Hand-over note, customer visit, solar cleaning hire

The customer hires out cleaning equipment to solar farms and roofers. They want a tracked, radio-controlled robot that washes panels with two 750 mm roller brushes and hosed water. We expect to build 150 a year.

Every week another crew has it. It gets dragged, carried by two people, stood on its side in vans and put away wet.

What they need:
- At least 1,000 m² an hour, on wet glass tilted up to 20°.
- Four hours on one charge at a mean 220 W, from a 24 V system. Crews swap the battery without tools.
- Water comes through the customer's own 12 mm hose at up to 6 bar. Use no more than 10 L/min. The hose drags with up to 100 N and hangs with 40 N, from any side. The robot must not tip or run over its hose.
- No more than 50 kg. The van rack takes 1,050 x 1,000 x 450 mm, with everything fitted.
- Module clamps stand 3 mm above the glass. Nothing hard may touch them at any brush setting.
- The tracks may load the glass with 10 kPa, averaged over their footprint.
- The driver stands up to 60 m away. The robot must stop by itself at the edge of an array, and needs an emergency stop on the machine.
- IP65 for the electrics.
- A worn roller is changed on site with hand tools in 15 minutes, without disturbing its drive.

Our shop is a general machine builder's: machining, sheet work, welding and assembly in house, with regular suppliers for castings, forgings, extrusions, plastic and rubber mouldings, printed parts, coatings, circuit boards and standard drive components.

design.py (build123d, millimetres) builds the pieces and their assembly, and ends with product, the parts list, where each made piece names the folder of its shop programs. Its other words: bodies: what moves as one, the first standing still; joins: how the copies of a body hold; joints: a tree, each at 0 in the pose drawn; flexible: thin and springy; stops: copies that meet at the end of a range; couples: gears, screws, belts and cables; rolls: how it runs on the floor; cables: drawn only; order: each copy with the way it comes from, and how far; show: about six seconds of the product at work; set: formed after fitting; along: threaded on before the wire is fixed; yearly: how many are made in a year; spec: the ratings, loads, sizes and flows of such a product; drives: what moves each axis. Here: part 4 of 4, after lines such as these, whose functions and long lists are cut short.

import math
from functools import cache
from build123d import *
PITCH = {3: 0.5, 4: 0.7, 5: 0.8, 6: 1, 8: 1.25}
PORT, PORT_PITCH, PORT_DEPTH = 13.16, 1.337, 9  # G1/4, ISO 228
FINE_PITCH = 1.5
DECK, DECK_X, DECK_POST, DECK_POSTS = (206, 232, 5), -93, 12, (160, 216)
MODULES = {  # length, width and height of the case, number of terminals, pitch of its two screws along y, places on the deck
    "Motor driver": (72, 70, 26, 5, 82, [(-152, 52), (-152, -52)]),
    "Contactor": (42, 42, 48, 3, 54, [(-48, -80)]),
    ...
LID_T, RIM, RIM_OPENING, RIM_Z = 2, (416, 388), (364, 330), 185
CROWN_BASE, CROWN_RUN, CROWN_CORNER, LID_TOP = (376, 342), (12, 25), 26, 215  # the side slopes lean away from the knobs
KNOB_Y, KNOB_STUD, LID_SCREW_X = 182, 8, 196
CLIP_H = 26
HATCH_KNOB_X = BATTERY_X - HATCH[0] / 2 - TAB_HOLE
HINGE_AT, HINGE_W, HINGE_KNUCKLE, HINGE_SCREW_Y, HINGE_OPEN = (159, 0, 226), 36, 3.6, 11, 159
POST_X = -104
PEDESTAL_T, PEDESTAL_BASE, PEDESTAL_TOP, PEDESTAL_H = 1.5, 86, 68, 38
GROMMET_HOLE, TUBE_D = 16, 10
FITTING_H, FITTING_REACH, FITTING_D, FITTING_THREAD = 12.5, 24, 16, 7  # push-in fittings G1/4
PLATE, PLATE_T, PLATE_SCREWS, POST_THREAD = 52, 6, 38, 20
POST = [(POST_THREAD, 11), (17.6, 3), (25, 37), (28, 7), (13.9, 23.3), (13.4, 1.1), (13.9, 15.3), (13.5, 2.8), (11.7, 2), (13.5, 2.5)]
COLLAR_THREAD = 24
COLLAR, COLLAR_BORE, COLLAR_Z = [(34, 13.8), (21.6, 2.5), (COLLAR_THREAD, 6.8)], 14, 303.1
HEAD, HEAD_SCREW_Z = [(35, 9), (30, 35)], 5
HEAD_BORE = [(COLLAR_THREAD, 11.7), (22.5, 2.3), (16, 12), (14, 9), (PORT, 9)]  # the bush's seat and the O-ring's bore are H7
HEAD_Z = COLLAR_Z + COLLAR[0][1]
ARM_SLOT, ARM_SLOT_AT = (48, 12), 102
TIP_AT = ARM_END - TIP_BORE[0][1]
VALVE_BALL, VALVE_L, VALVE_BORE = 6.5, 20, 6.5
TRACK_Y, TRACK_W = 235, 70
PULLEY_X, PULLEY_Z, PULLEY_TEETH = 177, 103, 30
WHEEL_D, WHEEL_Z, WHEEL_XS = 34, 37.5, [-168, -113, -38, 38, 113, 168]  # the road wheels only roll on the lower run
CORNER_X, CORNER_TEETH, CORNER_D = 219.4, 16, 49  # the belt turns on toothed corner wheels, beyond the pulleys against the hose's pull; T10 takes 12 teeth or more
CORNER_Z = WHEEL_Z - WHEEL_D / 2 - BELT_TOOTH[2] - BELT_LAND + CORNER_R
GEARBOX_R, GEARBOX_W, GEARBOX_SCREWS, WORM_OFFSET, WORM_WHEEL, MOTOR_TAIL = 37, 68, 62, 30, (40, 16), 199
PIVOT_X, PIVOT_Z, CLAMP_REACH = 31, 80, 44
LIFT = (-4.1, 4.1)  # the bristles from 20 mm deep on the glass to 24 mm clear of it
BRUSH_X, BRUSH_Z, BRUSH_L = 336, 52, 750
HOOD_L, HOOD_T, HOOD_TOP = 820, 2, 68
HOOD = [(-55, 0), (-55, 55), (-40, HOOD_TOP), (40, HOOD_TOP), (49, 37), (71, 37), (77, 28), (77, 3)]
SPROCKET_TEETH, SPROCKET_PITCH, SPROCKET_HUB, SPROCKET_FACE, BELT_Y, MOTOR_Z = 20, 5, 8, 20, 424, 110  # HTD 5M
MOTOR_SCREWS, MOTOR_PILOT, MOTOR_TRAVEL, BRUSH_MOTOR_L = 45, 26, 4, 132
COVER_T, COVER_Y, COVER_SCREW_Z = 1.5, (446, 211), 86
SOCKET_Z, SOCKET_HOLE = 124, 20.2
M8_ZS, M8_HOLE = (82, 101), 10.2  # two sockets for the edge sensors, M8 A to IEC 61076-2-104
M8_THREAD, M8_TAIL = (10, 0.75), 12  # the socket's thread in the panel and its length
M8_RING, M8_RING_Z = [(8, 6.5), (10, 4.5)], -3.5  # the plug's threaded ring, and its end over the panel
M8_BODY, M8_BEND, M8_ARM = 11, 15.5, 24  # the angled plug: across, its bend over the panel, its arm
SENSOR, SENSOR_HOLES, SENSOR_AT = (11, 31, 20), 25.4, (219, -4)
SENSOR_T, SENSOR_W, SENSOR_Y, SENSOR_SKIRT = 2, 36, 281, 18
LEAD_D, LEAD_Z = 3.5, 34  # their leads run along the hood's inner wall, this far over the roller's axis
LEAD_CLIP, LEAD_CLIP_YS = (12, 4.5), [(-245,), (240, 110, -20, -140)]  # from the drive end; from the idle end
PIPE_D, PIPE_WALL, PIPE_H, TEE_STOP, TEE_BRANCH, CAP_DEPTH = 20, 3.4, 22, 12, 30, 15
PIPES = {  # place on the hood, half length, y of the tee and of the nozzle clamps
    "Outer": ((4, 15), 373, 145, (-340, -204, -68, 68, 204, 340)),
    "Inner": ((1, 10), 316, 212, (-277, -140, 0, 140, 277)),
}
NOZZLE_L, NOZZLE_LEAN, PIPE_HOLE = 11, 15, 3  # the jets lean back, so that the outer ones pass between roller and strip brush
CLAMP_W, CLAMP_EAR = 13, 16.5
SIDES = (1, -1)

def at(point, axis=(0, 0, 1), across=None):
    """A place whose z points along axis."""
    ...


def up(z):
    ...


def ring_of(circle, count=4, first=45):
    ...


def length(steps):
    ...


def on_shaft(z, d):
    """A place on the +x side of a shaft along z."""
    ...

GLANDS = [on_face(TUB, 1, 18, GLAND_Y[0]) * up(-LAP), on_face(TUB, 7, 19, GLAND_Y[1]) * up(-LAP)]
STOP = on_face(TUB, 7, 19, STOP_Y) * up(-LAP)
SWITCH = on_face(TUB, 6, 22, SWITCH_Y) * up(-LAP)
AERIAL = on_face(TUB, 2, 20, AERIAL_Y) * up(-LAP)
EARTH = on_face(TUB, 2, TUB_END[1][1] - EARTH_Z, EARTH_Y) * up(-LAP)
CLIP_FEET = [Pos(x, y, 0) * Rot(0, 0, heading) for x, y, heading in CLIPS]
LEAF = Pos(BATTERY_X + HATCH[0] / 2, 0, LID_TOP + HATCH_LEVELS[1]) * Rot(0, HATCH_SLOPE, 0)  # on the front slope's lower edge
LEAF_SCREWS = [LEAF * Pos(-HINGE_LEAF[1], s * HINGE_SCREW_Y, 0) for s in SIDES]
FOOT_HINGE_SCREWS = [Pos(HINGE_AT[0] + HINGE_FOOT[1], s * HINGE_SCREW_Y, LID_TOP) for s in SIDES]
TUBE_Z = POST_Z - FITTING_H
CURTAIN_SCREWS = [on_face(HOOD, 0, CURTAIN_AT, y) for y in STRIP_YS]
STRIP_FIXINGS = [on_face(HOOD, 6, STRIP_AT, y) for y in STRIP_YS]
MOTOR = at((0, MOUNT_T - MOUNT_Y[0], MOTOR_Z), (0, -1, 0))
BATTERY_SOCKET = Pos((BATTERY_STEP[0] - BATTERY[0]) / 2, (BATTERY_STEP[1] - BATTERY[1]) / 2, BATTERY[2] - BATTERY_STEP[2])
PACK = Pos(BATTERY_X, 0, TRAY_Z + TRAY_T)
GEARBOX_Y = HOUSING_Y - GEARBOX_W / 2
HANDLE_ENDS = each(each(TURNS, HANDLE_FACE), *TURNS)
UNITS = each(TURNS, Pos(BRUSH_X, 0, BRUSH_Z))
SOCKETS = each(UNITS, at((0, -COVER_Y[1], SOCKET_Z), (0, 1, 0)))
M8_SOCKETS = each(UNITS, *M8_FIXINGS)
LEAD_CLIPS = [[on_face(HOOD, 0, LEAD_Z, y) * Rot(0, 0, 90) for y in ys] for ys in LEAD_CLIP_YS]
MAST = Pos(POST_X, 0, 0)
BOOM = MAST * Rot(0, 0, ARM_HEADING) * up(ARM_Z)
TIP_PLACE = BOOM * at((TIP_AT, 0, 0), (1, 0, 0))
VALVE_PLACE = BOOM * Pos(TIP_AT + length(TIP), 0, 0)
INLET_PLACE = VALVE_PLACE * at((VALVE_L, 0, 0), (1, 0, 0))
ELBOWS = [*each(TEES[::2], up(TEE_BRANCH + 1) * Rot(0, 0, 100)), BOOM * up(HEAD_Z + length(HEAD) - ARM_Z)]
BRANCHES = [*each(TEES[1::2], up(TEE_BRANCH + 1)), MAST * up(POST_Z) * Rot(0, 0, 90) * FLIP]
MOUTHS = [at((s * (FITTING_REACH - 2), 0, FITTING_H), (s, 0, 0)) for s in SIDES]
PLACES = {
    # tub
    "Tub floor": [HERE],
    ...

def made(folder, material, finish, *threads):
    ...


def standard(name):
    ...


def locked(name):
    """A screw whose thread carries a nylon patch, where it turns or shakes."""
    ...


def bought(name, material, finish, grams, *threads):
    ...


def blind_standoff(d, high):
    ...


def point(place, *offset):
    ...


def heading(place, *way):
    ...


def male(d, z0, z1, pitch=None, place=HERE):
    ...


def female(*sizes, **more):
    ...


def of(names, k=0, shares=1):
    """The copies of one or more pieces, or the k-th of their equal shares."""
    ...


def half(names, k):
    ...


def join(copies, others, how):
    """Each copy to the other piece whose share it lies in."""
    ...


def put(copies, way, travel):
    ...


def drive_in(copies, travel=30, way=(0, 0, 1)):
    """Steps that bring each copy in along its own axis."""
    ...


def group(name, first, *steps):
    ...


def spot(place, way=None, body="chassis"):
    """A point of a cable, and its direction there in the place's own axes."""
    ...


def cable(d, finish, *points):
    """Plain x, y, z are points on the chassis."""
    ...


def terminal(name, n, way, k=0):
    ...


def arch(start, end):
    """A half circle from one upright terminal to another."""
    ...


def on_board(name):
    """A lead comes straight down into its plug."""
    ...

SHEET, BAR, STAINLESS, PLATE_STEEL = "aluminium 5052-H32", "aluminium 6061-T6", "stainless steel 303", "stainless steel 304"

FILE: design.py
RED, GREY, SILVER, ANODISED = "#c8201a paint", "#bcc2cc paint", "#a9abb5 aluminium", "#2a2a2c aluminium"
BLACK, WHITE, YELLOW, BLUE, RUBBER, WATER = "black plastic", "#f3f3f3 plastic", "#dcb021 plastic", "#1c3f9c plastic", "black rubber", "#2b83dd plastic"
GEARMOTOR = "worm gear motor 24 V 150 W, 30:1, 100 rpm, 9 N m, hollow shaft 14 mm, with power-off brake and Hall encoder"
BRUSH_MOTOR = "planetary gear motor 56 mm, 24 V 120 W, 10:1, 300 rpm, 3.2 N m, shaft 12 mm, IP65"
STOP_BUTTON = "emergency stop button 16 mm, 30 mm head, twist release, 2 NC, IP65"
HANDLE, HINGE = "tubular carrying handle 20 x 200, M6", "polyamide hinge 36 x 38 with M4 bushes"
PLUG = "circular cable plug M22, 2 power contacts of 20 A and 4 signal contacts, IP67"
SENSOR_PLUG = "angled circular cable plug M8 A, 3 pins, for a lead of 3.5 to 5 mm, IP67"
FRONT_STRIP, REAR_STRIP = "strip brush 794 x 40 in an aluminium F holder, tapped M4", "strip brush 900 x 40 in an aluminium F holder"
CURTAIN = "strip brush 794 x 32 in a black aluminium F holder, tapped M4"
PIPE_TEE, VALVE = "PP-R tee 20 x G1/4 x 20 with brass insert", "mini ball valve G1/4, male to female, lever handle, 15 bar"
ELBOW, BRANCH, INLET = "compact push-in elbow G1/4 for 10 mm water tube", "compact push-in tee G1/4 for 10 mm water tube", "straight push-in inlet G1/4 for 12 mm water hose"
NOZZLE = "hinged nozzle clamp for 20 mm pipe, with saddle seal and flat fan tip on an M6 stem, 90 degrees, 0.25 L/min at 3 bar"
PORT_STUD = male(PORT, 0, -FITTING_THREAD, PORT_PITCH)
BLIND_RIVET = bought("sealed blind rivet 4 x 11, closed end, aluminium", "aluminium", "aluminium", 0.6) | {"set": True}
SHORT_RIVET = bought("sealed blind rivet 4 x 8, closed end, aluminium", "aluminium", "aluminium", 0.5) | {"set": True}
PANEL_NUT = bought("panel nut M20 x 1.5, stainless", "stainless steel", "stainless steel", 9, female(20, 0, 4, FINE_PITCH))
STAR_KNOB = bought("six-lobe knob 25 with a stainless M5 x 8 stud", "PA6-GF30", BLACK, 8, male(5, 0, -KNOB_STUD))
HANDS, FRONT_REAR = ("left", "right"), ("front", "rear")
X, Y, Z = (1, 0, 0), (0, 1, 0), (0, 0, 1)
BACK, UNDER = (-1, 0, 0), (0, 0, -1)

bodies, joints, couples, stops = {"chassis": []}, [], [], []
for k, (hand, s) in enumerate(zip(HANDS, SIDES)):
    bodies[f"{hand} drive"] = half("Gearmotor output, Drive shaft, Drive bearing inner, Drive key, Drive hub, Hub washer, Hub screw", k) + of("Track pulley, Pulley washer, Pulley screw", k, 4)
    bodies[f"{hand} idler"] = half("Idler hub, Idler bearing outer", k) + of("Track pulley, Pulley washer, Pulley screw", k + 2, 4)
    joints += [{"name": f"{hand} drive", "type": "hinge", "on": "chassis", "moves": f"{hand} drive", "at": [-PULLEY_X, s * TRACK_Y, PULLEY_Z], "axis": Y}]
    runners = {f"{hand} idler": (PULLEY_X, PULLEY_Z, f"Track pulley-{k + 3}")}
    for n, (x, wheel) in enumerate(zip(WHEEL_XS, half("Road wheel", k)), 1):
        bodies[f"{hand} wheel {n}"], runners[f"{hand} wheel {n}"] = [wheel], (x, WHEEL_Z, wheel)
    for n, (end, i) in enumerate(zip(FRONT_REAR, SIDES)):
        corner = of("Corner wheel, Corner bearing outer", 2 * k + n, 4)
        bodies[f"{hand} {end} corner"], runners[f"{hand} {end} corner"] = corner, (i * CORNER_X, CORNER_Z, corner[0])
    for name, (x, z, wheel) in runners.items():
        joints += [{"name": name, "type": "hinge", "on": "chassis", "moves": name, "at": [x, s * TRACK_Y, z], "axis": Y}]
        couples += [{"follows": name, "drive": f"{hand} drive", "between": [wheel, f"Track pulley-{k + 1}"], "belt": f"Track belt-{k + 1}"}]
for k, (end, s) in enumerate(zip(FRONT_REAR, SIDES)):
    bodies[f"{end} unit"] = (
        half("Hood, Left brush arm, Right brush arm, Hood rib, Pivot block, Pivot bush, Block screw, Drive end plate, Idle end plate, Hood screw", k)
        + half("Bearing block, Drive bearing block, Brush bearing outer, Stub bearing outer, Bearing screw, Plug screw, Brush seal, Motor bracket, Mount screw, Mount nut, Brush motor, Motor screw, Brush belt", k)
        + half("Cover shell, Cover end, Cover cap, Cap screw, Cap nut, Cover screw, Brush socket, Socket nut, Brush plug, Plug boot, Sensor socket, Sensor socket nut, Sensor plug ring, Sensor plug", k)
        + half("Sensor bracket, Edge sensor, Sensor screw, Front strip holder, Front strip bristles, Strip screw, Curtain holder, Curtain bristles, Curtain screw", k)
        + half("Outer long pipe, Outer short pipe, Inner long pipe, Inner short pipe, Pipe tee, Tee insert, Pipe cap, Nozzle, Pipe clamp, Clamp screw, Nozzle nut, Lead clip", k)
        + of("Elbow stud, Elbow body, Elbow collar, Branch stud, Branch body, Branch collar", k, 3)
        + of("Wiper bracket, Wiper bracket rivet, Wiper bar, Rear strip holder, Rear strip bristles, Wiper rivet, Wiper screw, Wiper washer, Wiper nut" if k else "Hood rivet")
    )
    bodies[f"{end} brush"] = half("Roller brush, Drive stub, Idle stub, Roller pin, Brush bearing inner, Stub bearing inner, Stub spacer", k) + of("Brush key, Brush pulley, Pulley set screw", 2 * k, 4)
    bodies[f"{end} motor"] = half("Brush motor shaft", k) + of("Brush key, Brush pulley, Pulley set screw", 2 * k + 1, 4)
    clamp = [f"Clamp washer-{2 * k + 1}", f"Pivot block-{2 * k + 1}"]
    joints += [
        {"name": f"{end} lift", "type": "hinge", "on": "chassis", "moves": f"{end} unit", "at": [s * PIVOT_X, 0, PIVOT_Z], "axis": [0, -s, 0], "range": list(LIFT), "holds_by": clamp},
        {"name": f"{end} brush", "type": "hinge", "on": f"{end} unit", "moves": f"{end} brush", "at": [s * BRUSH_X, 0, BRUSH_Z], "axis": Y},
        {"name": f"{end} motor", "type": "hinge", "on": f"{end} unit", "moves": f"{end} motor", "at": [s * BRUSH_X, 0, BRUSH_Z + MOTOR_Z], "axis": Y},
    ]
    stops += [{"joint": f"{end} lift", "at": limit, "between": [f"Clamp bolt-{2 * k + 1}", clamp[1]]} for limit in LIFT]
    couples += [{"follows": f"{end} motor", "drive": f"{end} brush", "between": half("Brush pulley", k)[::-1], "belt": f"Brush belt-{k + 1}"}]

bodies["hose arm"] = of("Collar, Collar screw, Head, Head bush, Arm tube, Arm tip, Tip screw, Arm fitting, Valve body, Inlet fitting, Inlet collar") + of("Elbow stud, Elbow body, Elbow collar", 2, 3)
bodies["valve"], bodies["hatch knob"] = of("Valve handle"), of("Hatch knob")
bodies["hatch"] = of("Hatch, Hatch flange, Hatch gasket, Hatch tab, Hinge leaf") + half("Hinge screw", 1)
KNOB_OUT = 10 * 360
TOUCH = -0.37
joints += [
    {"name": "hose arm", "type": "hinge", "on": "chassis", "moves": "hose arm", "at": [POST_X, 0, HEAD_Z], "axis": Z},
    {"name": "valve", "type": "hinge", "on": "hose arm", "moves": "valve", "at": point(VALVE_PLACE, VALVE_BALL, 0, 0), "axis": UNDER, "range": [0, 90], "holds_by": ["Valve handle-1", "Valve body-1"]},
    {"name": "hatch", "type": "hinge", "on": "chassis", "moves": "hatch", "at": HINGE_AT, "axis": Y, "range": [0, HINGE_OPEN], "after": {"hatch knob": KNOB_OUT}, "holds_by": "hand"},
    {"name": "hatch knob", "type": "screw", "on": "chassis", "moves": "hatch knob", "at": [HATCH_KNOB_X, 0, LID_TOP], "axis": Z, "pitch": PITCH[5], "range": [0, KNOB_OUT], "comes_out": True},
]
stops += [{"joint": "hatch", "at": HINGE_OPEN, "between": ["Hinge leaf-1", "Hinge foot-1"]}]

ARMS = half("Left brush arm, Right brush arm", 0) + half("Left brush arm, Right brush arm", 1)
joins = [
    # standoffs are self-clinching: the sheet flows into a groove under a flush head
    *join(of("End standoff, Deck standoff"), of("Tub floor"), "press"),
    *join(of("Side standoff"), of("Left tub side, Right tub side"), "press"),
    *join(of("Board standoff"), of("Deck"), "press"),
    *join(of("Hatch standoff"), of("Lid crown"), "press"),
    # bearings; seals, bushes and spring pins are sold oversize and drawn as fitted
    *join(of("Drive bearing inner"), of("Drive shaft"), "press"),
    *join(of("Drive seal"), of("Drive housing"), "press"),
    *join(of("Idler bearing outer"), of("Idler hub"), "press"),
    *join(of("Corner bearing inner"), of("Corner axle"), "press"),
    *join(of("Corner bearing outer"), of("Corner wheel"), "press"),
    *join(of("Stub bearing inner"), of("Drive stub"), "press"),
    *join(of("Brush bearing inner")[::2], of("Drive stub"), "press"),
    *join(of("Brush bearing inner")[1::2], of("Idle stub"), "press"),
    *join(of("Brush seal"), of("Drive end plate"), "press"),
    *join(of("Roller pin")[::2], of("Drive stub"), "press"),
    *join(of("Roller pin")[1::2], of("Idle stub"), "press"),
    *join(of("Pivot bush"), of("Pivot block"), "press"),
    *join(of("Head bush"), of("Head"), "press"),
    *join(of("Battery plug"), of("Battery"), "press"),  # held by its contact springs and pulled by hand
    *join(of("Battery strap"), of("Battery"), "tie"),  # closed round battery and tray by its hooks and loops
    *join(of("Pad"), of("Track belt"), "glue"),  # siped pads of 30 to 35 Shore A, primed and bonded by their thin soles
    *join(of("Nut bar"), of("Left tub side, Right tub side"), "glue"),  # with polyurethane adhesive sealant, all over its face
    *join(of("Lead clip"), of("Hood"), "glue"),
    *join(of("Lid gasket"), of("Lid rim"), "glue"),
    *join(of("Hatch gasket"), of("Hatch flange"), "glue"),
    # the parts of push-in fittings come captive in each other and swivel
    *join(of("Elbow body, Branch body"), of("Elbow stud, Branch stud"), "press"),
    *join(of("Elbow collar, Inlet collar"), of("Elbow body, Inlet fitting"), "press"),
    *join(of("Branch collar"), of("Branch body"), "press"),
    # strip brushes, circlip and grommets
    *join(of("Front strip bristles, Rear strip bristles"), of("Front strip holder, Rear strip holder"), "crimp"),
    *join(of("Curtain bristles"), of("Curtain holder"), "crimp"),
    *join(of("Post circlip"), of("Post"), "snap"),
    *join(of("Pedestal grommet"), of("Pedestal"), "snap"),
    # TIG welds, ground flush where they show
    *[pair for a, b in (("Lid crown", "Lid rim"), ("Lid stiffener", "Lid crown"), ("Hatch tab", "Hatch"), ("Pedestal", "Pedestal foot"), ("Arm tube", "Head")) for pair in join(of(a), of(b), "weld")],
    *[pair for a, b in (("Left brush arm", "Hood"), ("Right brush arm", "Hood"), ("Hood rib", "Hood"), ("Cover end", "Cover shell")) for pair in join(of(a), of(b), "weld")],
    *join(of("Hatch coaming"), of("Lid crown"), "weld"),
    [*of("Hatch coaming"), "weld"],
    *join(of("Hatch flange"), of("Hatch"), "weld"),
    *join(of("Sensor bracket"), ARMS, "weld"),
    *join(of("Slide lug"), of("Left idler slide, Right idler slide"), "weld"),
]
for k in range(2):  # socket-fused pipes in their clamps
    for n, kind in enumerate(PIPES):
        pipes, clamps = half(f"{kind} short pipe, {kind} long pipe", k), half("Pipe clamp", k)[n * len(PIPES["Outer"][3]) :]
        joins += join(pipes, of("Pipe tee", 2 * k + n, 4), "weld") + join(of("Pipe cap", 2 * k + n, 4), pipes, "weld")
        joins += [[clamp, pipes[y < PIPES[kind][2]], "clamp"] for clamp, y in zip(clamps, PIPES[kind][3])]


def side_steps(k):
    """One side of the tub with its drive, idler and track frame, built on the bench."""
    hand, s = HANDS[k], SIDES[k]
    out, inward, h = (0, s, 0), (0, -s, 0), lambda names: half(names, k)
    keys, tub_side = h("Drive key"), of(f"{hand.title()} tub side")
    corner = lambda names, n: of(names, 2 * k + n, 4)
    corner_bearing = lambda n, m: of("Corner bearing inner, Corner bearing outer", 4 * k + 2 * n + m, 8)
    pulley = lambda n: put(of("Track pulley", n, 4), out, 70) + drive_in(of("Pulley washer", n, 4)) + drive_in(of("Pulley screw", n, 4), 45)
    screwed = lambda name: drive_in(h(f"{name} washer")) + drive_in(h(f"{name} screw"))
    bearing = lambda name, n: of(f"{name} bearing inner, {name} bearing outer", 2 * k + n, 4)
    return [
        *group(f"{hand} shaft", h("Drive shaft"), put(bearing("Drive", 0), inward, 75), put(bearing("Drive", 1), out, 65), drive_in(keys[:1])),
        *group(f"{hand} cartridge", h("Drive housing"), put([f"@{hand} shaft"], inward, 80), put(h("Drive seal"), out, 50), drive_in(keys[1:])),
        *group(f"{hand} idler hub", h("Idler hub"), put(bearing("Idler", 0), inward, 15), put(bearing("Idler", 1), out, 15)),
        *group(f"{hand} slide", of(f"{hand.title()} idler slide"), put(h("Slide lug"), out, 10), put(h("Idler axle"), out, 10), drive_in(h("Idler screw"))),
        *group(f"{hand} frame", of(f"{hand.title()} track frame"), put(h("Jack block"), Z, 10), drive_in(h("Jack block screw"))),
        *[step for n in range(len(WHEEL_XS)) for step in group(f"{hand} roller {n + 1}", [h("Wheel axle")[n]], put([h("Road wheel")[n]], out, 80))],
        *[
            step for n, end in enumerate(FRONT_REAR)
            for step in group(f"{hand} {end} corner", corner("Corner axle", n), put(corner_bearing(n, 0), inward, 20), put(corner("Corner wheel", n), out, 75), put(corner_bearing(n, 1), out, 20))
        ],
        *group(
            f"{hand} side", tub_side, put(h("Side standoff"), UNDER, 15), put(h("Nut bar"), inward, 10),
            put([f"@{hand} frame"], out, 30), put(h("Frame spacer"), UNDER, 65), drive_in(h("Frame screw")),
            put([f"@{hand} roller {n + 1}" for n in range(len(WHEEL_XS))], UNDER, 50), put([f"@{hand} {end} corner" for end in FRONT_REAR], UNDER, 60),
            drive_in(h("Axle screw"), 95), drive_in(h("Axle nut"), 12),
            put(h("Handle bracket"), out, 20), drive_in(h("Bracket bolt"), 17), drive_in(h("Bracket nut"), 15),
            put(h("Gearmotor, Gearmotor output"), inward, 40), put([f"@{hand} cartridge"], out, 70), drive_in(h("Housing screw"), 50),
            put(h("Drive hub"), out, 40), screwed("Hub"), pulley(k),
            put([f"@{hand} slide"], out, 20), drive_in(h("Slide washer"), 10), drive_in(h("Slide bolt")),
            drive_in(h("Jack nut"), 10), drive_in(h("Jack screw"), 65),
            put([f"@{hand} idler hub"], out, 60), screwed("End"), pulley(k + 2),
            [{"put": h("Track belt"), "in_place": "wound"}], drive_in(h("Pad"), 20),
        ),
    ]


def unit_steps(k):
    """One brush unit."""
    end, s = FRONT_REAR[k], SIDES[k]
    ahead, behind, idle, drive, h = (s, 0, 0), (-s, 0, 0), (0, s, 0), (0, -s, 0), lambda names: half(names, k)
    steps, pipes = [], []
    for n, (kind, (_, _, tee, ys)) in enumerate(PIPES.items()):
        first = n * len(PIPES["Outer"][3])
        clamps, screws, fitting = h("Pipe clamp")[first : first + len(ys)], h("Clamp screw")[first : first + len(ys)], ("Elbow", "Branch")[n]
        threaded = [step for clamp, y in sorted(zip(clamps, ys), key=lambda c: abs(c[1] - tee)) for step in put([clamp, clamp.replace("Pipe clamp", "Nozzle")], idle if y > tee else drive, 2 * PIPES[kind][1] if y < tee else 200)]
        caps = of("Pipe cap", 2 * k + n, 4)
        steps += group(
            f"{end} {kind.lower()} pipe", of("Pipe tee, Tee insert", 2 * k + n, 4), put(h(f"{kind} long pipe"), drive, 20), put(h(f"{kind} short pipe"), idle, 20),
            threaded, drive_in(caps, 20), drive_in(screws), put(of(f"{fitting} stud, {fitting} body, {fitting} collar", k, 3), Z, 20),
        )
        pipes += put([f"@{end} {kind.lower()} pipe"], heading(PLACES["Pipe clamp"][int(clamps[0].rsplit("-")[1]) - 1]), 40)
    for n in range(2):
        steps += group(f"{end} block {n + 1}", of("Pivot block", 2 * k + n, 4), drive_in(of("Pivot bush", 2 * k + n, 4)))
    for n, (name, out, inward) in enumerate((("Drive", drive, idle), ("Idle", idle, drive))):
        own = lambda names: of(names, 2 * k + n, 4)
        block = put(h("Bearing block"), out, 70) if n else put(h("Drive bearing block"), out, 70) + put(h("Stub bearing inner, Stub bearing outer"), out, 70) + put(h("Stub spacer"), out, 60)
        steps += group(f"{end} stub {n + 1}", h(f"{name} stub"), drive_in(own("Roller pin"), 40), block, put(own("Brush bearing inner, Brush bearing outer"), out, 55))
        steps += group(
            f"{end} plate {n + 1}", h(f"{name} end plate"), drive_in(h("Plug screw")) if n else put(h("Brush seal"), out, 15),
            put([f"@{end} stub {n + 1}"], inward, 50), drive_in(own("Bearing screw")),
        )
    steps += group(f"{end} cover", h("Cover shell"), put(h("Cover end"), drive, 40))
    steps += group(f"{end} cap", h("Cover cap"), drive_in(h("Brush socket")), drive_in(h("Socket nut"), 15), drive_in(h("Sensor socket")), drive_in(h("Sensor socket nut"), 15))
    rivets, wiper = drive_in(of("Hood rivet")), []
    if k:
        steps += group("wiper", of("Wiper bar"), put(of("Rear strip holder, Rear strip bristles"), ahead, 20), drive_in(of("Wiper rivet")))
        rivets = put(of("Wiper bracket"), Z, 20) + drive_in(of("Wiper bracket rivet"))
        wiper = put(["@wiper"], ahead, 20) + drive_in(of("Wiper screw"), 20) + drive_in(of("Wiper washer"), 10) + drive_in(of("Wiper nut"), 12)
    return steps + group(
        f"{end} unit", h("Hood"), put(h("Hood rib"), UNDER, 70), put(h("Left brush arm, Right brush arm"), behind, 20), put(h("Sensor bracket"), UNDER, 50),
        put([f"@{end} block 1"], drive, 30), put([f"@{end} block 2"], idle, 30), drive_in(h("Block screw")),
        put(h("Edge sensor"), UNDER, 45), drive_in(h("Sensor screw")), drive_in(h("Lead clip"), 20),
        put(h("Curtain holder, Curtain bristles"), UNDER, 30), drive_in(h("Curtain screw"), 10), rivets,
        put(h("Motor bracket"), Z, 20), drive_in(h("Mount screw")), drive_in(h("Mount nut")), pipes, drive_in(h("Nozzle nut"), 20),
        put(h("Brush motor, Brush motor shaft"), idle, 45), drive_in(h("Motor screw")), put([f"@{end} cap"], Z, 20), drive_in(h("Cap screw")), drive_in(h("Cap nut")),
        put(h("Front strip holder, Front strip bristles"), UNDER, 30), drive_in(h("Strip screw"), 10), wiper,
        # the roller is changed the same way: the idle end plate comes off with its bearing and stub, and the roller slides off the drive stub
        put([f"@{end} plate 1"], drive, 80), drive_in(of("Hood screw", 2 * k + 1, 4), 15), put(h("Roller brush"), idle, 800), put([f"@{end} plate 2"], idle, 80), drive_in(of("Hood screw", 2 * k, 4), 15),
        drive_in(h("Brush key"), 10), put(h("Brush pulley"), drive, 35), drive_in(h("Pulley set screw"), 12),
        [{"put": h("Brush belt"), "in_place": "wound"}, {"put": [f"@{end} cover"], "path": [[0, -33 * s, 0], [0, 0, 180]]}], drive_in(h("Cover screw"), 10),
        drive_in(h("Sensor plug ring, Sensor plug"), 15),
    )


# The laps and butts between the tub's floor and sides, the drive housings' flanges, the standoffs' heads and every fixed screw through tub or lid
# are bedded in polyurethane sealant, and the G1/4 threads are sealed with tape; neither is drawn
order = [
    *side_steps(0), *side_steps(1), *unit_steps(0), *unit_steps(1),
    *group("deck", of("Deck"), put(of("Board standoff"), UNDER, 15), put(of(", ".join(MODULES)), Z, 20), drive_in(of("Module screw")), put(of("Control board"), Z, 20), drive_in(of("Board screw"))),
    *group("head", of("Head"), put(of("Arm tube"), heading(BOOM, *X), 20), put(of("Head bush"), UNDER, 35)),
    *group("tip", of("Arm tip"), drive_in(of("Arm fitting")), put(of("Valve body, Valve handle"), heading(BOOM, *X), 15), drive_in(of("Inlet fitting, Inlet collar"), 15)),
    *group(
        "pedestal", of("Pedestal"), put(of("Pedestal foot"), UNDER, 10), drive_in(of("Pedestal grommet"), 10), put(of("Post plate"), Z, 10), drive_in(of("Plate screw"), 45),
        put(of("Post"), Z, 20), drive_in(of("Post nut"), 45), put(of("Branch stud, Branch body, Branch collar", 2, 3), UNDER, 40),
        put(of("Collar"), Z, 55), put(of("Post circlip"), Z, 30), put(of("Post O-ring"), Z, 10), put(["@head"], Z, 45), drive_in(of("Collar screw"), 10),
        put(["@tip"], heading(BOOM, *X), 25), drive_in(of("Tip screw"), 10), put(of("Elbow stud, Elbow body, Elbow collar", 2, 3), Z, 15),
    ),
    *group(
        "hatch", of("Hatch"), put(of("Hatch flange"), UNDER, 10), put(of("Hatch tab"), BACK, 10),
        put(of("Hinge foot, Hinge leaf"), heading(LEAF), 20), drive_in(half("Hinge screw", 1), 20), put(of("Hatch gasket"), UNDER, 15),
    ),
    *group(
        "lid", of("Lid rim"), put(of("Lid crown"), Z, 10), put(of("Lid stiffener"), UNDER, 35), *[put(half("Hatch coaming", k), Z, 15) for k in range(2)],
        put(of("Hatch standoff"), UNDER, 15), put(of("Tube clip"), Z, 10), drive_in(of("Clip screw")), put(of("Lid gasket"), UNDER, 15),
        put(["@pedestal"], Z, 10), drive_in(of("Pedestal screw"), 20), drive_in(of("Pedestal nut")),
        put(["@hatch"], Z, 20), drive_in(half("Hinge screw", 0)), drive_in(of("Hatch knob"), 15),
    ),
    {"put": of("Tub floor")}, *put(of("End standoff, Deck standoff"), UNDER, 15),
    {"put": ["@deck"], "path": [[0, 0, 5], [0, 320, 0]]}, *drive_in(of("Deck screw")),
    *put(of("Cross member"), Z, 130), *put(of("Battery tray"), Z, 120), *drive_in(of("Tray screw")), *drive_in(of("Tray nut")),
    *drive_in(of("Gland, Stop button, Stop button head, Aerial, Breather, Main switch, Bonding screw"), 40), *drive_in(of("Gland nut, Switch nut, Bonding nut, Small gland nut"), 35),
    *put(["@left side"], Y, 80), *put(["@right side"], (0, -1, 0), 80), *drive_in(of("Tub rivet, Bottom rivet"), 15),
    *put(["@front unit"], Z, 170), *put(["@rear unit"], Z, 170), *drive_in(of("Pivot sleeve"), 25), *drive_in(of("Pivot washer, Clamp washer"), 15), *drive_in(of("Pivot bolt, Clamp bolt"), 50),
    *[step for k in range(2) for step in put(half("Handle end, Handle tube", k), heading(HANDLE_ENDS[2 * k]), 30)], *drive_in(of("Handle screw"), 45), *drive_in(of("Handle nut"), 12),
    *drive_in(of("Brush plug, Plug boot"), 20), *put(of("Battery"), Z, 130), {"put": of("Battery strap"), "in_place": "wound"}, *drive_in(of("Battery plug"), 55),
    *put(["@lid"], Z, 40), *drive_in(of("Lid screw, Lid knob"), 15),
]

# Electrics inside the tub
# Battery rail: 25.9 V, 42 Ah; 9 A mean, 28 A with all motors at their rating, 56 A for a second at their peak; battery plug -> 40 A fuse -> contactor ->
#   a 20 A fuse for each motor driver, back by the minus block. These leads and the tub's bonding lead are 6 mm2.
# Control rail: 24 V, 1.2 A; 3 A fuse -> board's 2 A fuse -> main switch -> board. It feeds the edge sensors and the 5 V converter.
# Stop rail: control rail -> stop button (first NC) -> contactor coil (0.13 A) and both brakes (0.4 A each), each on a MOSFET of the board.
#   The button drops the contactor, which cuts all four motors, and lets the brakes close; its second NC breaks the drivers' enable line.
#   The processor switches the stop rail onto the drivers through a MOSFET, a resettable fuse (0.14 A, trips by 0.34) and 33 ohms, and reads their rail:
#   it closes the contactor only on charged capacitors, switches the precharge off if they aren't charged in a second, and won't start if the rail stands
#   at the battery's voltage beforehand, as a welded contact would leave it. The precharge lead has a 1 A fuse beside the drivers' and a plug of its own.
# 5 V rail: converter on the board, 0.3 A; processor, radio receiver and both Hall encoders.
# Left driver (2 x 25 A): left track motor (8 A, 16 A peak) and rear brush motor (6 A, 12 A peak); right driver: right track and front brush.
#   The track motors' leads are 2.5 mm2. Each brush unit has one cable to its plug: 2 x 1.5 mm2 for the motor, and 4 screened cores for the sensors.
# Each track motor's brake and encoder: a 6-core lead to the board. Drivers and receiver: a signal lead each to the board.
# Each edge sensor: a 3-core lead along the hood -> M8 plug and socket on the cover's cap -> brush cable -> a board input behind 47 kilohms. There is no fan.
# A lead of several cores is drawn as one cable, and the screws or pins that it ends on as one terminal
PLUS, MINUS, SIGNAL, EARTHING = "red rubber", RUBBER, "grey rubber", "#7c9c2a rubber"
U_TURN = 24.5
PLUG_LEADS = PACK * BATTERY_SOCKET * Pos(-7, 0, 14)
cables = [
    cable(5, PLUS, spot(PLUG_LEADS * Pos(0, 6, 0), BACK), (8, -52, 168), (-1, -38, 130), terminal("Fuse holder", 2, UNDER)),
    cable(5, MINUS, spot(PLUG_LEADS * Pos(0, -6, 0), BACK), (-20, -66, 176), (-68, -52, 146), terminal("Minus block", 0, UNDER)),
    cable(5, PLUS, *arch(terminal("Fuse holder", 0, Z), terminal("Contactor", 2, UNDER))),
    cable(5, PLUS, terminal("Contactor", 0, Z), (-32, -82, 143), (-27, -61, 138), terminal("Branch fuses", 0, UNDER)),
    cable(5, PLUS, terminal("Branch fuses", 1, Z), (-42, -38, 138), (-100, -48, 140), terminal("Motor driver", 2, UNDER, 1)),
    cable(5, PLUS, terminal("Branch fuses", 2, Z), (-42, -10, 146), (-104, 28, 148), terminal("Motor driver", 1, UNDER, 0)),
    cable(5, MINUS, *arch(terminal("Minus block", 1, Z), terminal("Motor driver", 3, UNDER, 1))),
    cable(5, MINUS, terminal("Minus block", 2, Z), spot((-100, 3, 135), (-45, 50, 0)), terminal("Motor driver", 0, UNDER, 0)),
    cable(2.5, PLUS, terminal("Fuse holder", 1, Z), (-9, -34, 114), (-13, 0, 116), *on_board("supply")),
    cable(2.5, MINUS, terminal("Minus block", 3, Z), (-64, -6, 116), (-26, 10, 116), *on_board("supply")),
    cable(5, EARTHING, spot(EARTH * up(-8), UNDER), (186, 98, 130), (130, 112, 168), (30, 108, 170), (-34, 50, 164), (-68, 2, 132), terminal("Minus block", 3, UNDER)),
    cable(4, SIGNAL, spot(SWITCH * up(-32), UNDER), (-166, -40, 126), (-140, 10, 122), (-104, 40, 126), *on_board("switch")),
    cable(4, SIGNAL, spot(STOP * up(-30), UNDER), (-164, -4, 140), (-108, 50, 132), *on_board("stop")),
    cable(3, SIGNAL, terminal("Contactor", 1, Z), (-42, -62, 144), (-48, -4, 128), *on_board("contactor")),
    cable(3, PLUS, *arch(terminal("Branch fuses", 3, Z), on_board("rail")[1])),
    cable(4, SIGNAL, terminal("Radio receiver", 1, Z), (-91, -70, 120), (-86, -36, 141), (-77, 2, 122), *on_board("receiver")),
    cable(3, MINUS, spot(AERIAL * up(-10), UNDER), (190, -14, 130), (170, -74, 140), (140, -112, 168), (90, -116, 172), (-30, -118, 172), (-80, -116, 152), (-90, -100, 116), terminal("Radio receiver", 0, UNDER)),
    cable(3, SIGNAL, terminal("Motor driver", 2, Z, 0), (-106, 62, 122), *on_board("left driver")),
    cable(3, SIGNAL, terminal("Motor driver", 4, Z, 1), (-116, -14, 123), (-94, 21, 119), *on_board("right driver")),
    # track motors: power, then brake and encoder
    *[
        cable(d, finish, *[spot(Pos(MOTOR_TAIL - PULLEY_X, s * (GEARBOX_Y - U_TURN), z) * Rot(0, 0, -s * turn) * Pos(0, s * U_TURN, 0), X) for turn in range(0, 181, 45)], *rest)
        for s, d, finish, z, rest in (
            (1, 7, MINUS, PULLEY_Z + WORM_OFFSET - 10, [(-60, 108, 132), (-108, 86, 136), terminal("Motor driver", 4, UNDER, 0)]),
            (-1, 7, MINUS, PULLEY_Z + WORM_OFFSET - 10, [(-60, -112, 130), (-108, -88, 136), terminal("Motor driver", 0, UNDER, 1)]),
            (1, 5, SIGNAL, PULLEY_Z + WORM_OFFSET + 10, [(-32, 96, 130), *on_board("left motor")]),
            (-1, 5, SIGNAL, PULLEY_Z + WORM_OFFSET + 10, [(-8, -92, 156), (-26, -30, 156), (-34, 10, 124), *on_board("right motor")]),
        )
    ],
    # brush cables, from their glands inward: the motors' cores, then the sensors'
    cable(7, MINUS, spot(GLANDS[0] * up(-8), UNDER), (188, 2, 144), (166, -58, 146), (140, -106, 156), (60, -112, 160), (-60, -106, 162), (-110, -76, 146), terminal("Motor driver", 1, UNDER, 1)),
    cable(7, MINUS, spot(GLANDS[1] * up(-8), UNDER), (-182, 32, 146), (-142, 56, 136), terminal("Motor driver", 3, UNDER, 0)),
    cable(4, SIGNAL, spot(GLANDS[0] * up(-8), UNDER), (188, 28, 144), (168, 72, 146), (140, 107, 154), (60, 112, 157), (4, 106, 150), (-15, 94, 124), *on_board("front sensors")),
    cable(4, SIGNAL, spot(GLANDS[1] * up(-8), UNDER), (-184, 40, 148), (-140, 76, 150), (-90, 88, 134), *on_board("rear sensors")),
    # water: from the valve through the arm to the top of the rotary union
    cable(TUBE_D, WATER, *[spot(BOOM * Pos(x, 0, z), way, "hose arm") for x, z, way in ((TIP_AT + 16, 0, BACK), (165, 0, BACK), (ARM_SLOT_AT, 11.5, (-3, 0, 1)), (58, 26, None))], spot(ELBOWS[2] * MOUTHS[0], UNDER, "hose arm")),
]
BRUSH_CABLES = [[(256, 19, 193), (290, 12, 198), (322, -34, 195), (337, -96, 183)], [(-256, 26, 197), (-290, 35, 211), (-322, 61, 207), (-335, 102, 189)]]
SENSOR_LEADS = [  # from the last clip under the inner pipe and over the hood to the plug
    [(-59.5, -216, 42), (-51.4, -202, 66), (-38, -197, 78)], [(-59.5, -170, 42), (-52, -184, 65), (-46, -188, 76), (-38, -192, 92)],
]
FEEDS = [([(-104, 92, TUBE_Z), (-100, 136, 229), (-84, 170, 219)], CLIP_FEET[1:], [(192, 193, 204)]), ([(-110, -96, 229), (-130, -152, 223)], CLIP_FEET[:1], [(-198, -207, 196)])]
for k, end in enumerate(FRONT_REAR):
    unit, in_unit = f"{end} unit", lambda x, y, z, way=None: spot(UNITS[k] * Pos(x, y, z), way, f"{end} unit")
    pins, (near, clips, far) = SOCKETS[k] * up(-9), FEEDS[k]
    cables += [
        cable(8, RUBBER, spot(GLANDS[k] * up(-8), Z), spot(GLANDS[k] * up(24), Z), *BRUSH_CABLES[k], spot(SOCKETS[k] * up(68), UNDER, unit), spot(SOCKETS[k] * up(46), UNDER, unit)),
        cable(7, RUBBER, spot(pins, UNDER, unit), spot(UNITS[k] * MOTOR * up(-BRUSH_MOTOR_L), Z, unit)),
        *[
            cable(
                LEAD_D, SIGNAL, in_unit(PIVOT_X + SENSOR_AT[0] + SENSOR[1] / 2 - BRUSH_X, s * (SENSOR_Y + SENSOR[0] / 2), LEAD_Z, X),
                in_unit(HOOD[0][0] - LEAD_CLIP[1], s * (SENSOR_Y - SENSOR[0] / 2), LEAD_Z, (0, -s, 0)), *[spot(UNITS[k] * clip * up(LEAD_CLIP[1]), (-s, 0, 0), unit) for clip in clips_on_hood],
                *[in_unit(*p) for p in lead], spot(socket * Pos(M8_ARM, 0, M8_BEND), BACK, unit),
            )
            for s, clips_on_hood, lead, socket in zip(SIDES[::-1], LEAD_CLIPS, SENSOR_LEADS, M8_SOCKETS[2 * k :])
        ],
        *[cable(3, SIGNAL, spot(socket * up(-M8_TAIL), UNDER, unit), in_unit(0, -COVER_Y[1] - M8_TAIL - (SOCKET_Z - z) / 2, (z + SOCKET_Z) / 2), spot(pins, Z, unit)) for z, socket in zip(M8_ZS, M8_SOCKETS[2 * k :])],
        # water: from under the rotary union to the inner pipe, and on to the outer one
        cable(
            TUBE_D, WATER, spot(BRANCHES[2] * MOUTHS[k], Z), spot(MAST * Pos(0, SIDES[k] * PEDESTAL_BASE / 2, TUBE_Z), (0, SIDES[k], 0)), *near,
            *[spot(up(RIM_Z + LID_T + CLIP_H) * clip, (SIDES[k], 0, 0)) for clip in clips], *far, spot(BRANCHES[k] * MOUTHS[1], UNDER, unit),
        ),
        cable(TUBE_D, WATER, spot(BRANCHES[k] * MOUTHS[0], Z, unit), in_unit(0, 214, 119), in_unit(36, 208, 110), in_unit(54, 188, 104), spot(ELBOWS[k] * MOUTHS[0], UNDER, unit)),
    ]

product = {
    "name": "Tracked solar panel cleaning robot",
    "yearly": 150,
    "pieces": {
        "Tub floor": made("tub_floor", SHEET, GREY),
        "Left tub side": made("left_tub_side", SHEET, GREY),
        "Right tub side": made("right_tub_side", SHEET, GREY),
        "Tub rivet": BLIND_RIVET,
        "Bottom rivet": BLIND_RIVET,
        "Side standoff": blind_standoff(5, 9),
        "End standoff": blind_standoff(5, 8),
        "Deck standoff": blind_standoff(4, DECK_POST),
        "Gland": bought("black polyamide dome cable gland M16 x 1.5 for 8 mm cable, IP68", "PA6", BLACK, 7, male(16, 0, -8, FINE_PITCH)),
        "Stop button": bought(STOP_BUTTON, "PA6", BLACK, 12, male(16, 0, -10, FINE_PITCH)),
        "Stop button head": bought(STOP_BUTTON, "PA6", "red plastic", 6),
        "Aerial": bought("puck aerial 433 MHz, M16 stud, IP67", "ASA", "#b4b9c2 plastic", 15, male(16, 0, -10, FINE_PITCH)),
        "Gland nut": bought("locknut M16 x 1.5, nylon", "PA6", BLACK, 1.3, female(16, 0, 5, FINE_PITCH)),
        "Breather": bought("membrane breather plug M12 x 1.5, IP67", "PA6", BLACK, 3, male(12, 0, -8, FINE_PITCH)),
        "Small gland nut": bought("locknut M12 x 1.5, nylon", "PA6", BLACK, 0.8, female(12, 0, 5, FINE_PITCH)),
        "Main switch": bought("rotary main switch 20 mm, 30 V 10 A, IP67", "PA6", BLACK, 30, male(20, 0, -10, FINE_PITCH)),
        "Switch nut": PANEL_NUT,
        "Bonding screw": standard("ISO7380 M4x10"),
        "Bonding nut": standard("ISO10511 M4"),
        "Cross member": made("cross_member", BAR, "aluminium"),
        "Battery tray": made("battery_tray", SHEET, "aluminium"),
        "Tray screw": standard("ISO7380 M5x20"),
        "Tray nut": standard("ISO7040 M5"),
        "Battery": bought("lithium-ion battery pack 25.9 V 42 Ah, with protection board and thermistor", "ABS", "#20324f plastic", 5600),
        "Battery plug": bought("keyed battery plug, 2 poles, 60 A", "PA6", "yellow plastic", 15),
        "Battery strap": bought("hook-and-loop battery strap 25 mm", "fabric", "black fabric", 20),
        "Deck": made("deck", SHEET, "aluminium"),
        "Deck screw": locked("ISO7380 M4x10"),
        "Board standoff": standard("STANDOFF M3x12"),
        "Control board": made("control_board", "FR4", "green"),
        "Board screw": standard("ISO7380 M3x8"),
        "Motor driver": bought("dual brushed motor driver 24 V, 2 x 25 A, serial input, current limit", "aluminium", "black aluminium", 220),
        "Contactor": bought("DC contactor 60 A, coil 24 V 3 W", "PA6", BLACK, 130),
        "Fuse holder": bought("fuse box 32 V with a 40 A bolt-down fuse and a 3 A blade fuse", "PA6", BLACK, 45),
        "Branch fuses": bought("fuse box 32 V with one feed, two 20 A blade fuses and a 1 A blade fuse", "PA6", BLACK, 45),
        "Minus block": bought("distribution block 60 A", "PA6", "blue plastic", 50),
        "Radio receiver": bought("radio remote receiver 433 MHz, 5 V, 75 m, with fail-safe output", "ABS", "grey plastic", 40),
        "Module screw": locked("ISO7380 M4x8"),
        "Gearmotor": bought(GEARMOTOR, "aluminium", "dark grey paint", 2750, *[female(6, s * GEARBOX_W / 2, s * (GEARBOX_W / 2 - 13), place=p) for s in SIDES for p in ring_of(GEARBOX_SCREWS)]),
        "Gearmotor output": bought(GEARMOTOR, "steel", "steel", 250),
        "Drive housing": made("drive_housing", BAR, "aluminium"),
        "Housing screw": locked("ISO7380 M6x20"),
        "Drive shaft": made("drive_shaft", STAINLESS, "stainless steel"),
        "Drive bearing inner": standard("BEARING 6004-2RS"),
        "Drive bearing outer": standard("BEARING 6004-2RS"),
        "Drive seal": bought("rotary shaft seal 20 x 35 x 7, type A, nbr", "rubber", RUBBER, 10),
        "Drive key": bought("parallel key DIN6885 A 5 x 5 x 22, stainless", "stainless steel", "stainless steel", 4),
        "Drive hub": made("drive_hub", BAR, ANODISED),
        "Track pulley": made("track_pulley", "acetal (POM)", YELLOW),
        "Pulley washer": standard("ISO7089 M5"),
        "Pulley screw": locked("ISO7380 M5x20"),
        "Hub washer": bought("extra large washer ISO7094 M6, 22 x 2, stainless steel", "stainless steel", "blackened steel", 5.4),
        "Hub screw": locked("ISO7380 M6x12"),
        "End washer": bought("large or penny washer ISO7093 M6, 18 x 1.6, stainless steel", "stainless steel", "blackened steel", 2.8),
        "End screw": locked("ISO7380 M6x12"),
        "Left idler slide": made("left_idler_slide", PLATE_STEEL, "stainless steel"),
        "Right idler slide": made("right_idler_slide", PLATE_STEEL, "stainless steel"),
        "Idler axle": made("idler_axle", STAINLESS, "stainless steel"),
        "Idler screw": locked("ISO10642 M8x20"),
        "Idler hub": made("idler_hub", BAR, ANODISED),
        "Idler bearing inner": standard("BEARING 6902-2RS"),
        "Idler bearing outer": standard("BEARING 6902-2RS"),
        "Slide washer": standard("ISO7089 M6"),
        "Slide bolt": standard("ISO4017 M6x25"),
        "Slide lug": made("slide_lug", PLATE_STEEL, "stainless steel"),
        "Nut bar": made("nut_bar", BAR, "aluminium"),
        "Jack block": made("jack_block", BAR, "aluminium"),
        "Jack block screw": locked("ISO7380 M5x12"),
        "Jack screw": standard("ISO4017 M6x60"),
        "Jack nut": standard("ISO4035 M6"),
        "Left track frame": made("left_track_frame", SHEET, GREY),
        "Right track frame": made("right_track_frame", SHEET, GREY),
        "Frame spacer": made("frame_spacer", BAR, "aluminium"),
        "Frame screw": locked("ISO7380 M8x20"),
        "Wheel axle": made("wheel_axle", STAINLESS, "stainless steel"),
        "Road wheel": made("road_wheel", "acetal (POM)", YELLOW),
        "Corner axle": made("corner_axle", STAINLESS, "stainless steel"),
        "Corner wheel": made("corner_wheel", "acetal (POM)", YELLOW),
        "Corner bearing inner": standard("BEARING 6001-2RS"),
        "Corner bearing outer": standard("BEARING 6001-2RS"),
        "Axle screw": standard("ISO4017 M6x90"),
        "Axle nut": standard("ISO7040 M6"),
        "Track belt": bought("timing belt T10, 70 wide, endless, 1150 long, 115 teeth, polyurethane with a notched guide rib 13 x 8", "rubber", "#e9e2d2 plastic", 425) | {"flexible": True},
        "Pad": made("pad", "rubber EPDM", "#2b2c31 rubber"),
        "Handle bracket": made("handle_bracket", SHEET, "#e6e8ec paint"),
        "Bracket bolt": standard("ISO4017 M6x16"),
        "Bracket nut": standard("ISO7040 M6"),
        "Handle end": bought(HANDLE, "PA6-GF30", BLACK, 32),
        "Handle tube": bought(HANDLE, "aluminium", "#eceef1 aluminium", 46),
        "Handle screw": standard("ISO7380 M6x20"),
        "Handle nut": standard("ISO7040 M6"),
        "Hood": made("hood", SHEET, RED),
        "Left brush arm": made("left_brush_arm", SHEET, RED),
        "Right brush arm": made("right_brush_arm", SHEET, RED),
        "Hood rib": made("hood_rib", SHEET, RED),
        "Pivot block": made("pivot_block", BAR, ANODISED),
        "Pivot bush": bought("plain bush 14 x 16 x 15, plastic", "PA6", "dark grey plastic", 1),
        "Block screw": locked("ISO7380 M4x12"),
        "Pivot sleeve": made("pivot_sleeve", STAINLESS, "stainless steel"),
        "Pivot washer": standard("ISO7089 M8"),
        "Pivot bolt": locked("ISO4017 M8x45"),
        "Clamp washer": bought("thick washer 8.4 x 16 x 4, stainless", "stainless steel", "stainless steel", 4.6),
        "Clamp bolt": standard("ISO4017 M8x40"),
        "Drive end plate": made("drive_end_plate", BAR, RED),
        "Idle end plate": made("idle_end_plate", BAR, RED),
        "Hood screw": locked("ISO7380 M4x8"),
        "Roller brush": bought("roller brush 100 x 750, soft nylon bristles in PP sleeves on an aluminium tube 30 x 2.5 with drive slots", "nylon bristles", "#101114 felt", 1500),
        "Drive stub": made("drive_stub", STAINLESS, "stainless steel"),
        "Idle stub": made("idle_stub", STAINLESS, "stainless steel"),
        "Roller pin": bought("slotted spring pin ISO 8752 5 x 32, heavy duty, stainless", "stainless steel", "stainless steel", 2.9),
        "Bearing block": made("bearing_block", BAR, "aluminium"),
        "Drive bearing block": made("drive_bearing_block", BAR, "aluminium"),
        "Stub bearing inner": standard("BEARING 6001-2RS"),
        "Stub bearing outer": standard("BEARING 6001-2RS"),
        "Stub spacer": bought("spacer ring 12.1 x 16 x 5, stainless", "stainless steel", "stainless steel", 3.4),
        "Brush bearing inner": standard("BEARING 6001-2RS"),
        "Brush bearing outer": standard("BEARING 6001-2RS"),
        "Bearing screw": locked("ISO7380 M5x20"),
        "Plug screw": locked("ISO7380 M5x8"),
        "Brush seal": bought("rotary shaft seal 12 x 22 x 7, type A, nbr", "rubber", RUBBER, 4),
        "Motor bracket": made("motor_bracket", PLATE_STEEL, "stainless steel"),
        "Mount screw": standard("ISO7380 M5x16"),
        "Mount nut": standard("ISO7040 M5"),
        "Brush motor": bought(BRUSH_MOTOR, "steel", "dark grey paint", 1650, *[female(5, 0, -9, place=p) for p in ring_of(MOTOR_SCREWS, 4, 0)]),
        "Brush motor shaft": bought(BRUSH_MOTOR, "steel", "steel", 45),
        "Motor screw": locked("ISO7380 M5x10"),
        "Brush key": bought("parallel key DIN6885 A 4 x 4 x 16, stainless", "stainless steel", "stainless steel", 1.9),
        "Brush pulley": bought("timing pulley HTD 5M, 20 teeth, 15 mm belt, bore 12, keyway", "aluminium 6061", "aluminium", 40, female(4, 0, -4.7, place=on_shaft(SPROCKET_HUB / 2, 25))),
        "Pulley set screw": locked("ISO4026 M4x5"),
        "Brush belt": bought("timing belt round-tooth 5 mm, 15 wide, endless, 320 long, 64 teeth", "rubber", RUBBER, 16) | {"flexible": True},
        "Cover shell": made("cover_shell", SHEET, GREY),
        "Cover end": made("cover_end", SHEET, GREY),
        "Cover cap": made("cover_cap", SHEET, GREY),
        "Cap screw": standard("ISO7380 M5x16"),

        "Cap nut": standard("ISO7040 M5"),
        "Cover screw": locked("ISO7380 M4x6"),
        "Brush socket": bought("circular panel socket M22, 2 power pins of 20 A and 4 signal pins, IP67, potted at the back", "brass", "nickel", 35, male(20, 0, -9, FINE_PITCH), male(22, 4, 14, 1)),
        "Socket nut": PANEL_NUT,
        "Brush plug": bought(PLUG, "brass", "nickel", 60, female(22, 4, 14, 1)),
        "Plug boot": bought(PLUG, "PA6", BLACK, 4),
        "Sensor socket": bought("circular panel socket M8 A, 3 pins, front mount, 60 V, 3 A, IP67", "brass", "nickel", 6, male(M8_THREAD[0], 0, -M8_TAIL, M8_THREAD[1]), female(8, 3, -4, 1)),
        "Sensor socket nut": bought("locknut M10 x 0.75, 12 across flats, nickel-plated brass", "brass", "nickel", 1, female(M8_THREAD[0], 0, 2.5, M8_THREAD[1])),
        "Sensor plug ring": bought(SENSOR_PLUG, "brass", "nickel", 2, male(M8_RING[0][0], 0, M8_RING[0][1], 1)),
        "Sensor plug": bought(SENSOR_PLUG, "PA6", BLACK, 4),
        "Sensor bracket": made("sensor_bracket", SHEET, RED),
        "Edge sensor": bought("optical edge sensor 24 V, background suppression 20 to 200 mm, NPN, IP67, with a 3-core lead", "PBT", BLACK, 20, *[female(3, 0, -8, place=at((0, s * SENSOR_HOLES / 2, 0), (-1, 0, 0))) for s in SIDES]),
        "Sensor screw": standard("ISO7380 M3x8"),
        "Front strip holder": bought(FRONT_STRIP, "aluminium", "aluminium", 150, *[female(4, -HOOD_T, -HOOD_T - 4, place=p) for p in STRIP_FIXINGS]),
        "Front strip bristles": bought(FRONT_STRIP, "nylon bristles", "#101114 felt", 60),
        "Curtain holder": bought(CURTAIN, "aluminium", ANODISED, 100, *[female(4, -HOOD_T, -HOOD_T - 4, place=p) for p in CURTAIN_SCREWS]),
        "Curtain bristles": bought(CURTAIN, "nylon bristles", "#101114 felt", 55),
        "Curtain screw": locked("ISO7380 M4x6"),
        "Wiper bar": made("wiper_bar", SHEET, "#9d9499 aluminium"),
        "Wiper bracket": made("wiper_bracket", PLATE_STEEL, "stainless steel"),
        "Wiper bracket rivet": bought("sealed blind rivet 4 x 9.5, closed end, aluminium", "aluminium", "aluminium", 0.55) | {"set": True},
        "Hood rivet": SHORT_RIVET,
        "Rear strip holder": bought(REAR_STRIP, "aluminium", "aluminium", 170),
        "Rear strip bristles": bought(REAR_STRIP, "nylon bristles", "#101114 felt", 70),
        "Strip screw": locked("ISO7380 M4x6"),
        "Wiper rivet": BLIND_RIVET,
        "Wiper screw": standard("ISO7380 M4x16"),
        "Wiper washer": standard("ISO7089 M4"),
        "Wiper nut": standard("ISO10511 M4"),
        "Outer long pipe": made("outer_long_pipe", "PP", WHITE),
        "Outer short pipe": made("outer_short_pipe", "PP", WHITE),
        "Inner long pipe": made("inner_long_pipe", "PP", WHITE),
        "Inner short pipe": made("inner_short_pipe", "PP", WHITE),
        "Pipe tee": bought(PIPE_TEE, "PP", WHITE, 24),
        "Tee insert": bought(PIPE_TEE, "brass", "nickel", 30, female(PORT, 0, 13, PORT_PITCH)),
        "Pipe cap": bought("PP-R end cap 20", "PP", WHITE, 8),
        "Pipe clamp": bought(NOZZLE, "PP", WHITE, 8, female(4, -0.6, -6.5, place=Pos(CLAMP_EAR, 0, PIPE_H))),
        "Nozzle": bought(NOZZLE, "stainless steel", "stainless steel", 3, male(6, 0, -NOZZLE_L)),
        "Nozzle nut": standard("ISO7040 M6"),
        "Clamp screw": standard("ISO7380 M4x12"),
        "Lead clip": bought("self-adhesive cable clip for a 3.5 mm lead", "PA6", BLACK, 0.4),
        "Elbow stud": bought(ELBOW, "brass", "nickel", 12, PORT_STUD),
        "Elbow body": bought(ELBOW, "PBT", BLACK, 7),
        "Elbow collar": bought(ELBOW, "acetal", BLUE, 0.6),
        "Branch stud": bought(BRANCH, "brass", "nickel", 12, PORT_STUD),
        "Branch body": bought(BRANCH, "PBT", BLACK, 11),
        "Branch collar": bought(BRANCH, "acetal", BLUE, 0.6),
        "Lid gasket": made("lid_gasket", "foam", "#26272a foam"),
        "Lid rim": made("lid_rim", SHEET, GREY),
        "Lid crown": made("lid_crown", SHEET, GREY),
        "Lid stiffener": made("lid_stiffener", SHEET, GREY),
        "Lid knob": STAR_KNOB,
        "Lid screw": standard("ISO7380 M5x8"),
        "Tube clip": bought("tube clip 10 mm on a post, M4", "PA6", BLACK, 3, female(4, 0, 10)),
        "Clip screw": standard("ISO7380 M4x10"),
        "Hatch coaming": made("hatch_coaming", SHEET, GREY),
        "Hatch gasket": made("hatch_gasket", "foam", "#26272a foam"),
        "Hatch": made("hatch", SHEET, RED),
        "Hatch flange": made("hatch_flange", SHEET, RED),
        "Hatch tab": made("hatch_tab", SHEET, RED),
        "Hatch standoff": blind_standoff(5, 8),
        "Hatch knob": STAR_KNOB,
        "Hinge foot": bought(HINGE, "PA6-GF30", BLACK, 7, *[female(4, 0, 5.3, place=Pos(HINGE_AT).inverse() * p) for p in FOOT_HINGE_SCREWS]),
        "Hinge leaf": bought(HINGE, "PA6-GF30", BLACK, 6, *[female(4, 0, 5.3, place=Pos(HINGE_AT).inverse() * p) for p in LEAF_SCREWS]),
        "Hinge screw": locked("ISO7380 M4x6"),
        "Pedestal foot": made("pedestal_foot", SHEET, RED),
        "Pedestal": made("pedestal", SHEET, RED),
        "Pedestal screw": standard("ISO4762 M4x16"),
        "Pedestal nut": standard("ISO10511 M4"),
        "Pedestal grommet": bought("rubber grommet with 12 mm bore for a 16 mm hole, 1.5 mm panel", "rubber", RUBBER, 1) | {"flexible": True},
        "Post plate": made("post_plate", BAR, SILVER),
        "Plate screw": locked("ISO7380 M4x8"),
        "Post": made("post", STAINLESS, "#a9abb5 stainless steel", male(POST_THREAD, 0, POST[0][1], FINE_PITCH), female(PORT, 0, PORT_DEPTH, PORT_PITCH)),
        "Post nut": PANEL_NUT,
        "Collar": made("collar", "acetal (POM)", WHITE, male(COLLAR_THREAD, length(COLLAR[:2]), length(COLLAR), FINE_PITCH)),
        "Post circlip": bought("stainless retaining circlip DIN 471 for a 14 mm shaft", "stainless steel", "stainless steel", 0.6) | {"flexible": True},
        "Post O-ring": standard("ORING 11.5x1.5"),
        "Head": made("head", BAR, RED, female(COLLAR_THREAD, 0, HEAD_BORE[0][1], FINE_PITCH), female(PORT, length(HEAD_BORE[:4]), length(HEAD), PORT_PITCH)),
        "Head bush": bought("plain bush 14 x 16 x 12, plastic", "PA6", "dark grey plastic", 1),
        "Arm tube": made("arm_tube", BAR, RED),
        "Arm tip": made("arm_tip", BAR, RED),
        "Collar screw": locked("ISO4026 M4x5"),
        "Tip screw": locked("ISO4026 M4x6"),
        "Arm fitting": bought("push-in fitting G1/4, 10 mm tube, straight, 10 bar", "brass", "nickel", 26, PORT_STUD),
        "Valve body": bought(VALVE, "brass", "nickel", 48, male(PORT, 0, -9, PORT_PITCH, at((0, 0, 0), (1, 0, 0))), female(PORT, VALVE_L, VALVE_L - 8, PORT_PITCH, at((0, 0, 0), (1, 0, 0)))),
        "Valve handle": bought(VALVE, "PA6", "#1668b8 plastic", 6),
        "Inlet fitting": bought(INLET, "brass", "nickel", 24, PORT_STUD),
        "Inlet collar": bought(INLET, "acetal", BLACK, 0.7),
    },
    "bodies": bodies,
    "joins": joins,
    "joints": joints,
    "stops": stops,
    "couples": couples,
    "drives": [
        *[{"joint": f"{hand} drive", "by": half("Gearmotor, Gearmotor output", k), "rated": 9, "peak": 18, "speed": 600, "brake": True} for k, hand in enumerate(HANDS)],
        *[{"joint": f"{end} brush", "by": half("Brush motor, Brush motor shaft", k), "rated": 3, "peak": 6, "speed": 1800} for k, end in enumerate(FRONT_REAR)],
    ],
    "rolls": {"along": X, "wheels": [[f"{hand} drive", f"Track pulley-{k + 1}"] for k, hand in enumerate(HANDS)]},
    "cables": cables,
    "order": order,
    "show": [
        {"move": {"front lift": LIFT[1], "rear lift": LIFT[1], "hose arm": -56}, "seconds": 1},
        {"move": {"front lift": TOUCH, "rear lift": TOUCH, "front brush": -720, "rear brush": 720}, "seconds": 1},
        {"move": {"roll": 600, "front brush": -4320, "rear brush": 4320, "hose arm": -110}, "seconds": 2, "steady": True},
        {"move": {"roll": 0, "front brush": -7920, "rear brush": 7920, "hose arm": 0}, "seconds": 2, "steady": True},
    ],
    "spec": {
        "grams": 48000,
        "volts": 24, "watts": 220, "run_hours": 4, "ip": 65,
        "loads": [{"on": "Arm tip-1", "newtons": 100, "way": heading(BOOM, *X)}, {"on": "Arm tip-1", "newtons": 40, "way": UNDER}],  # the drag and the weight of the hose
        "flows": [
            {"of": "water", "bar": 6, "in": point(INLET_PLACE, 0, 0, 12), "out": point(TIP_PLACE, 0, 0, 6), "open": {"valve": 0}, "shut": {"valve": 90}, "bore": 6},
            {"of": "water", "bar": 6, "in": point(ELBOWS[2] * MOUTHS[0], 0, 0, -2), "out": point(BRANCHES[2] * MOUTHS[0], 0, 0, -2), "bore": 6},
        ],
    },
}
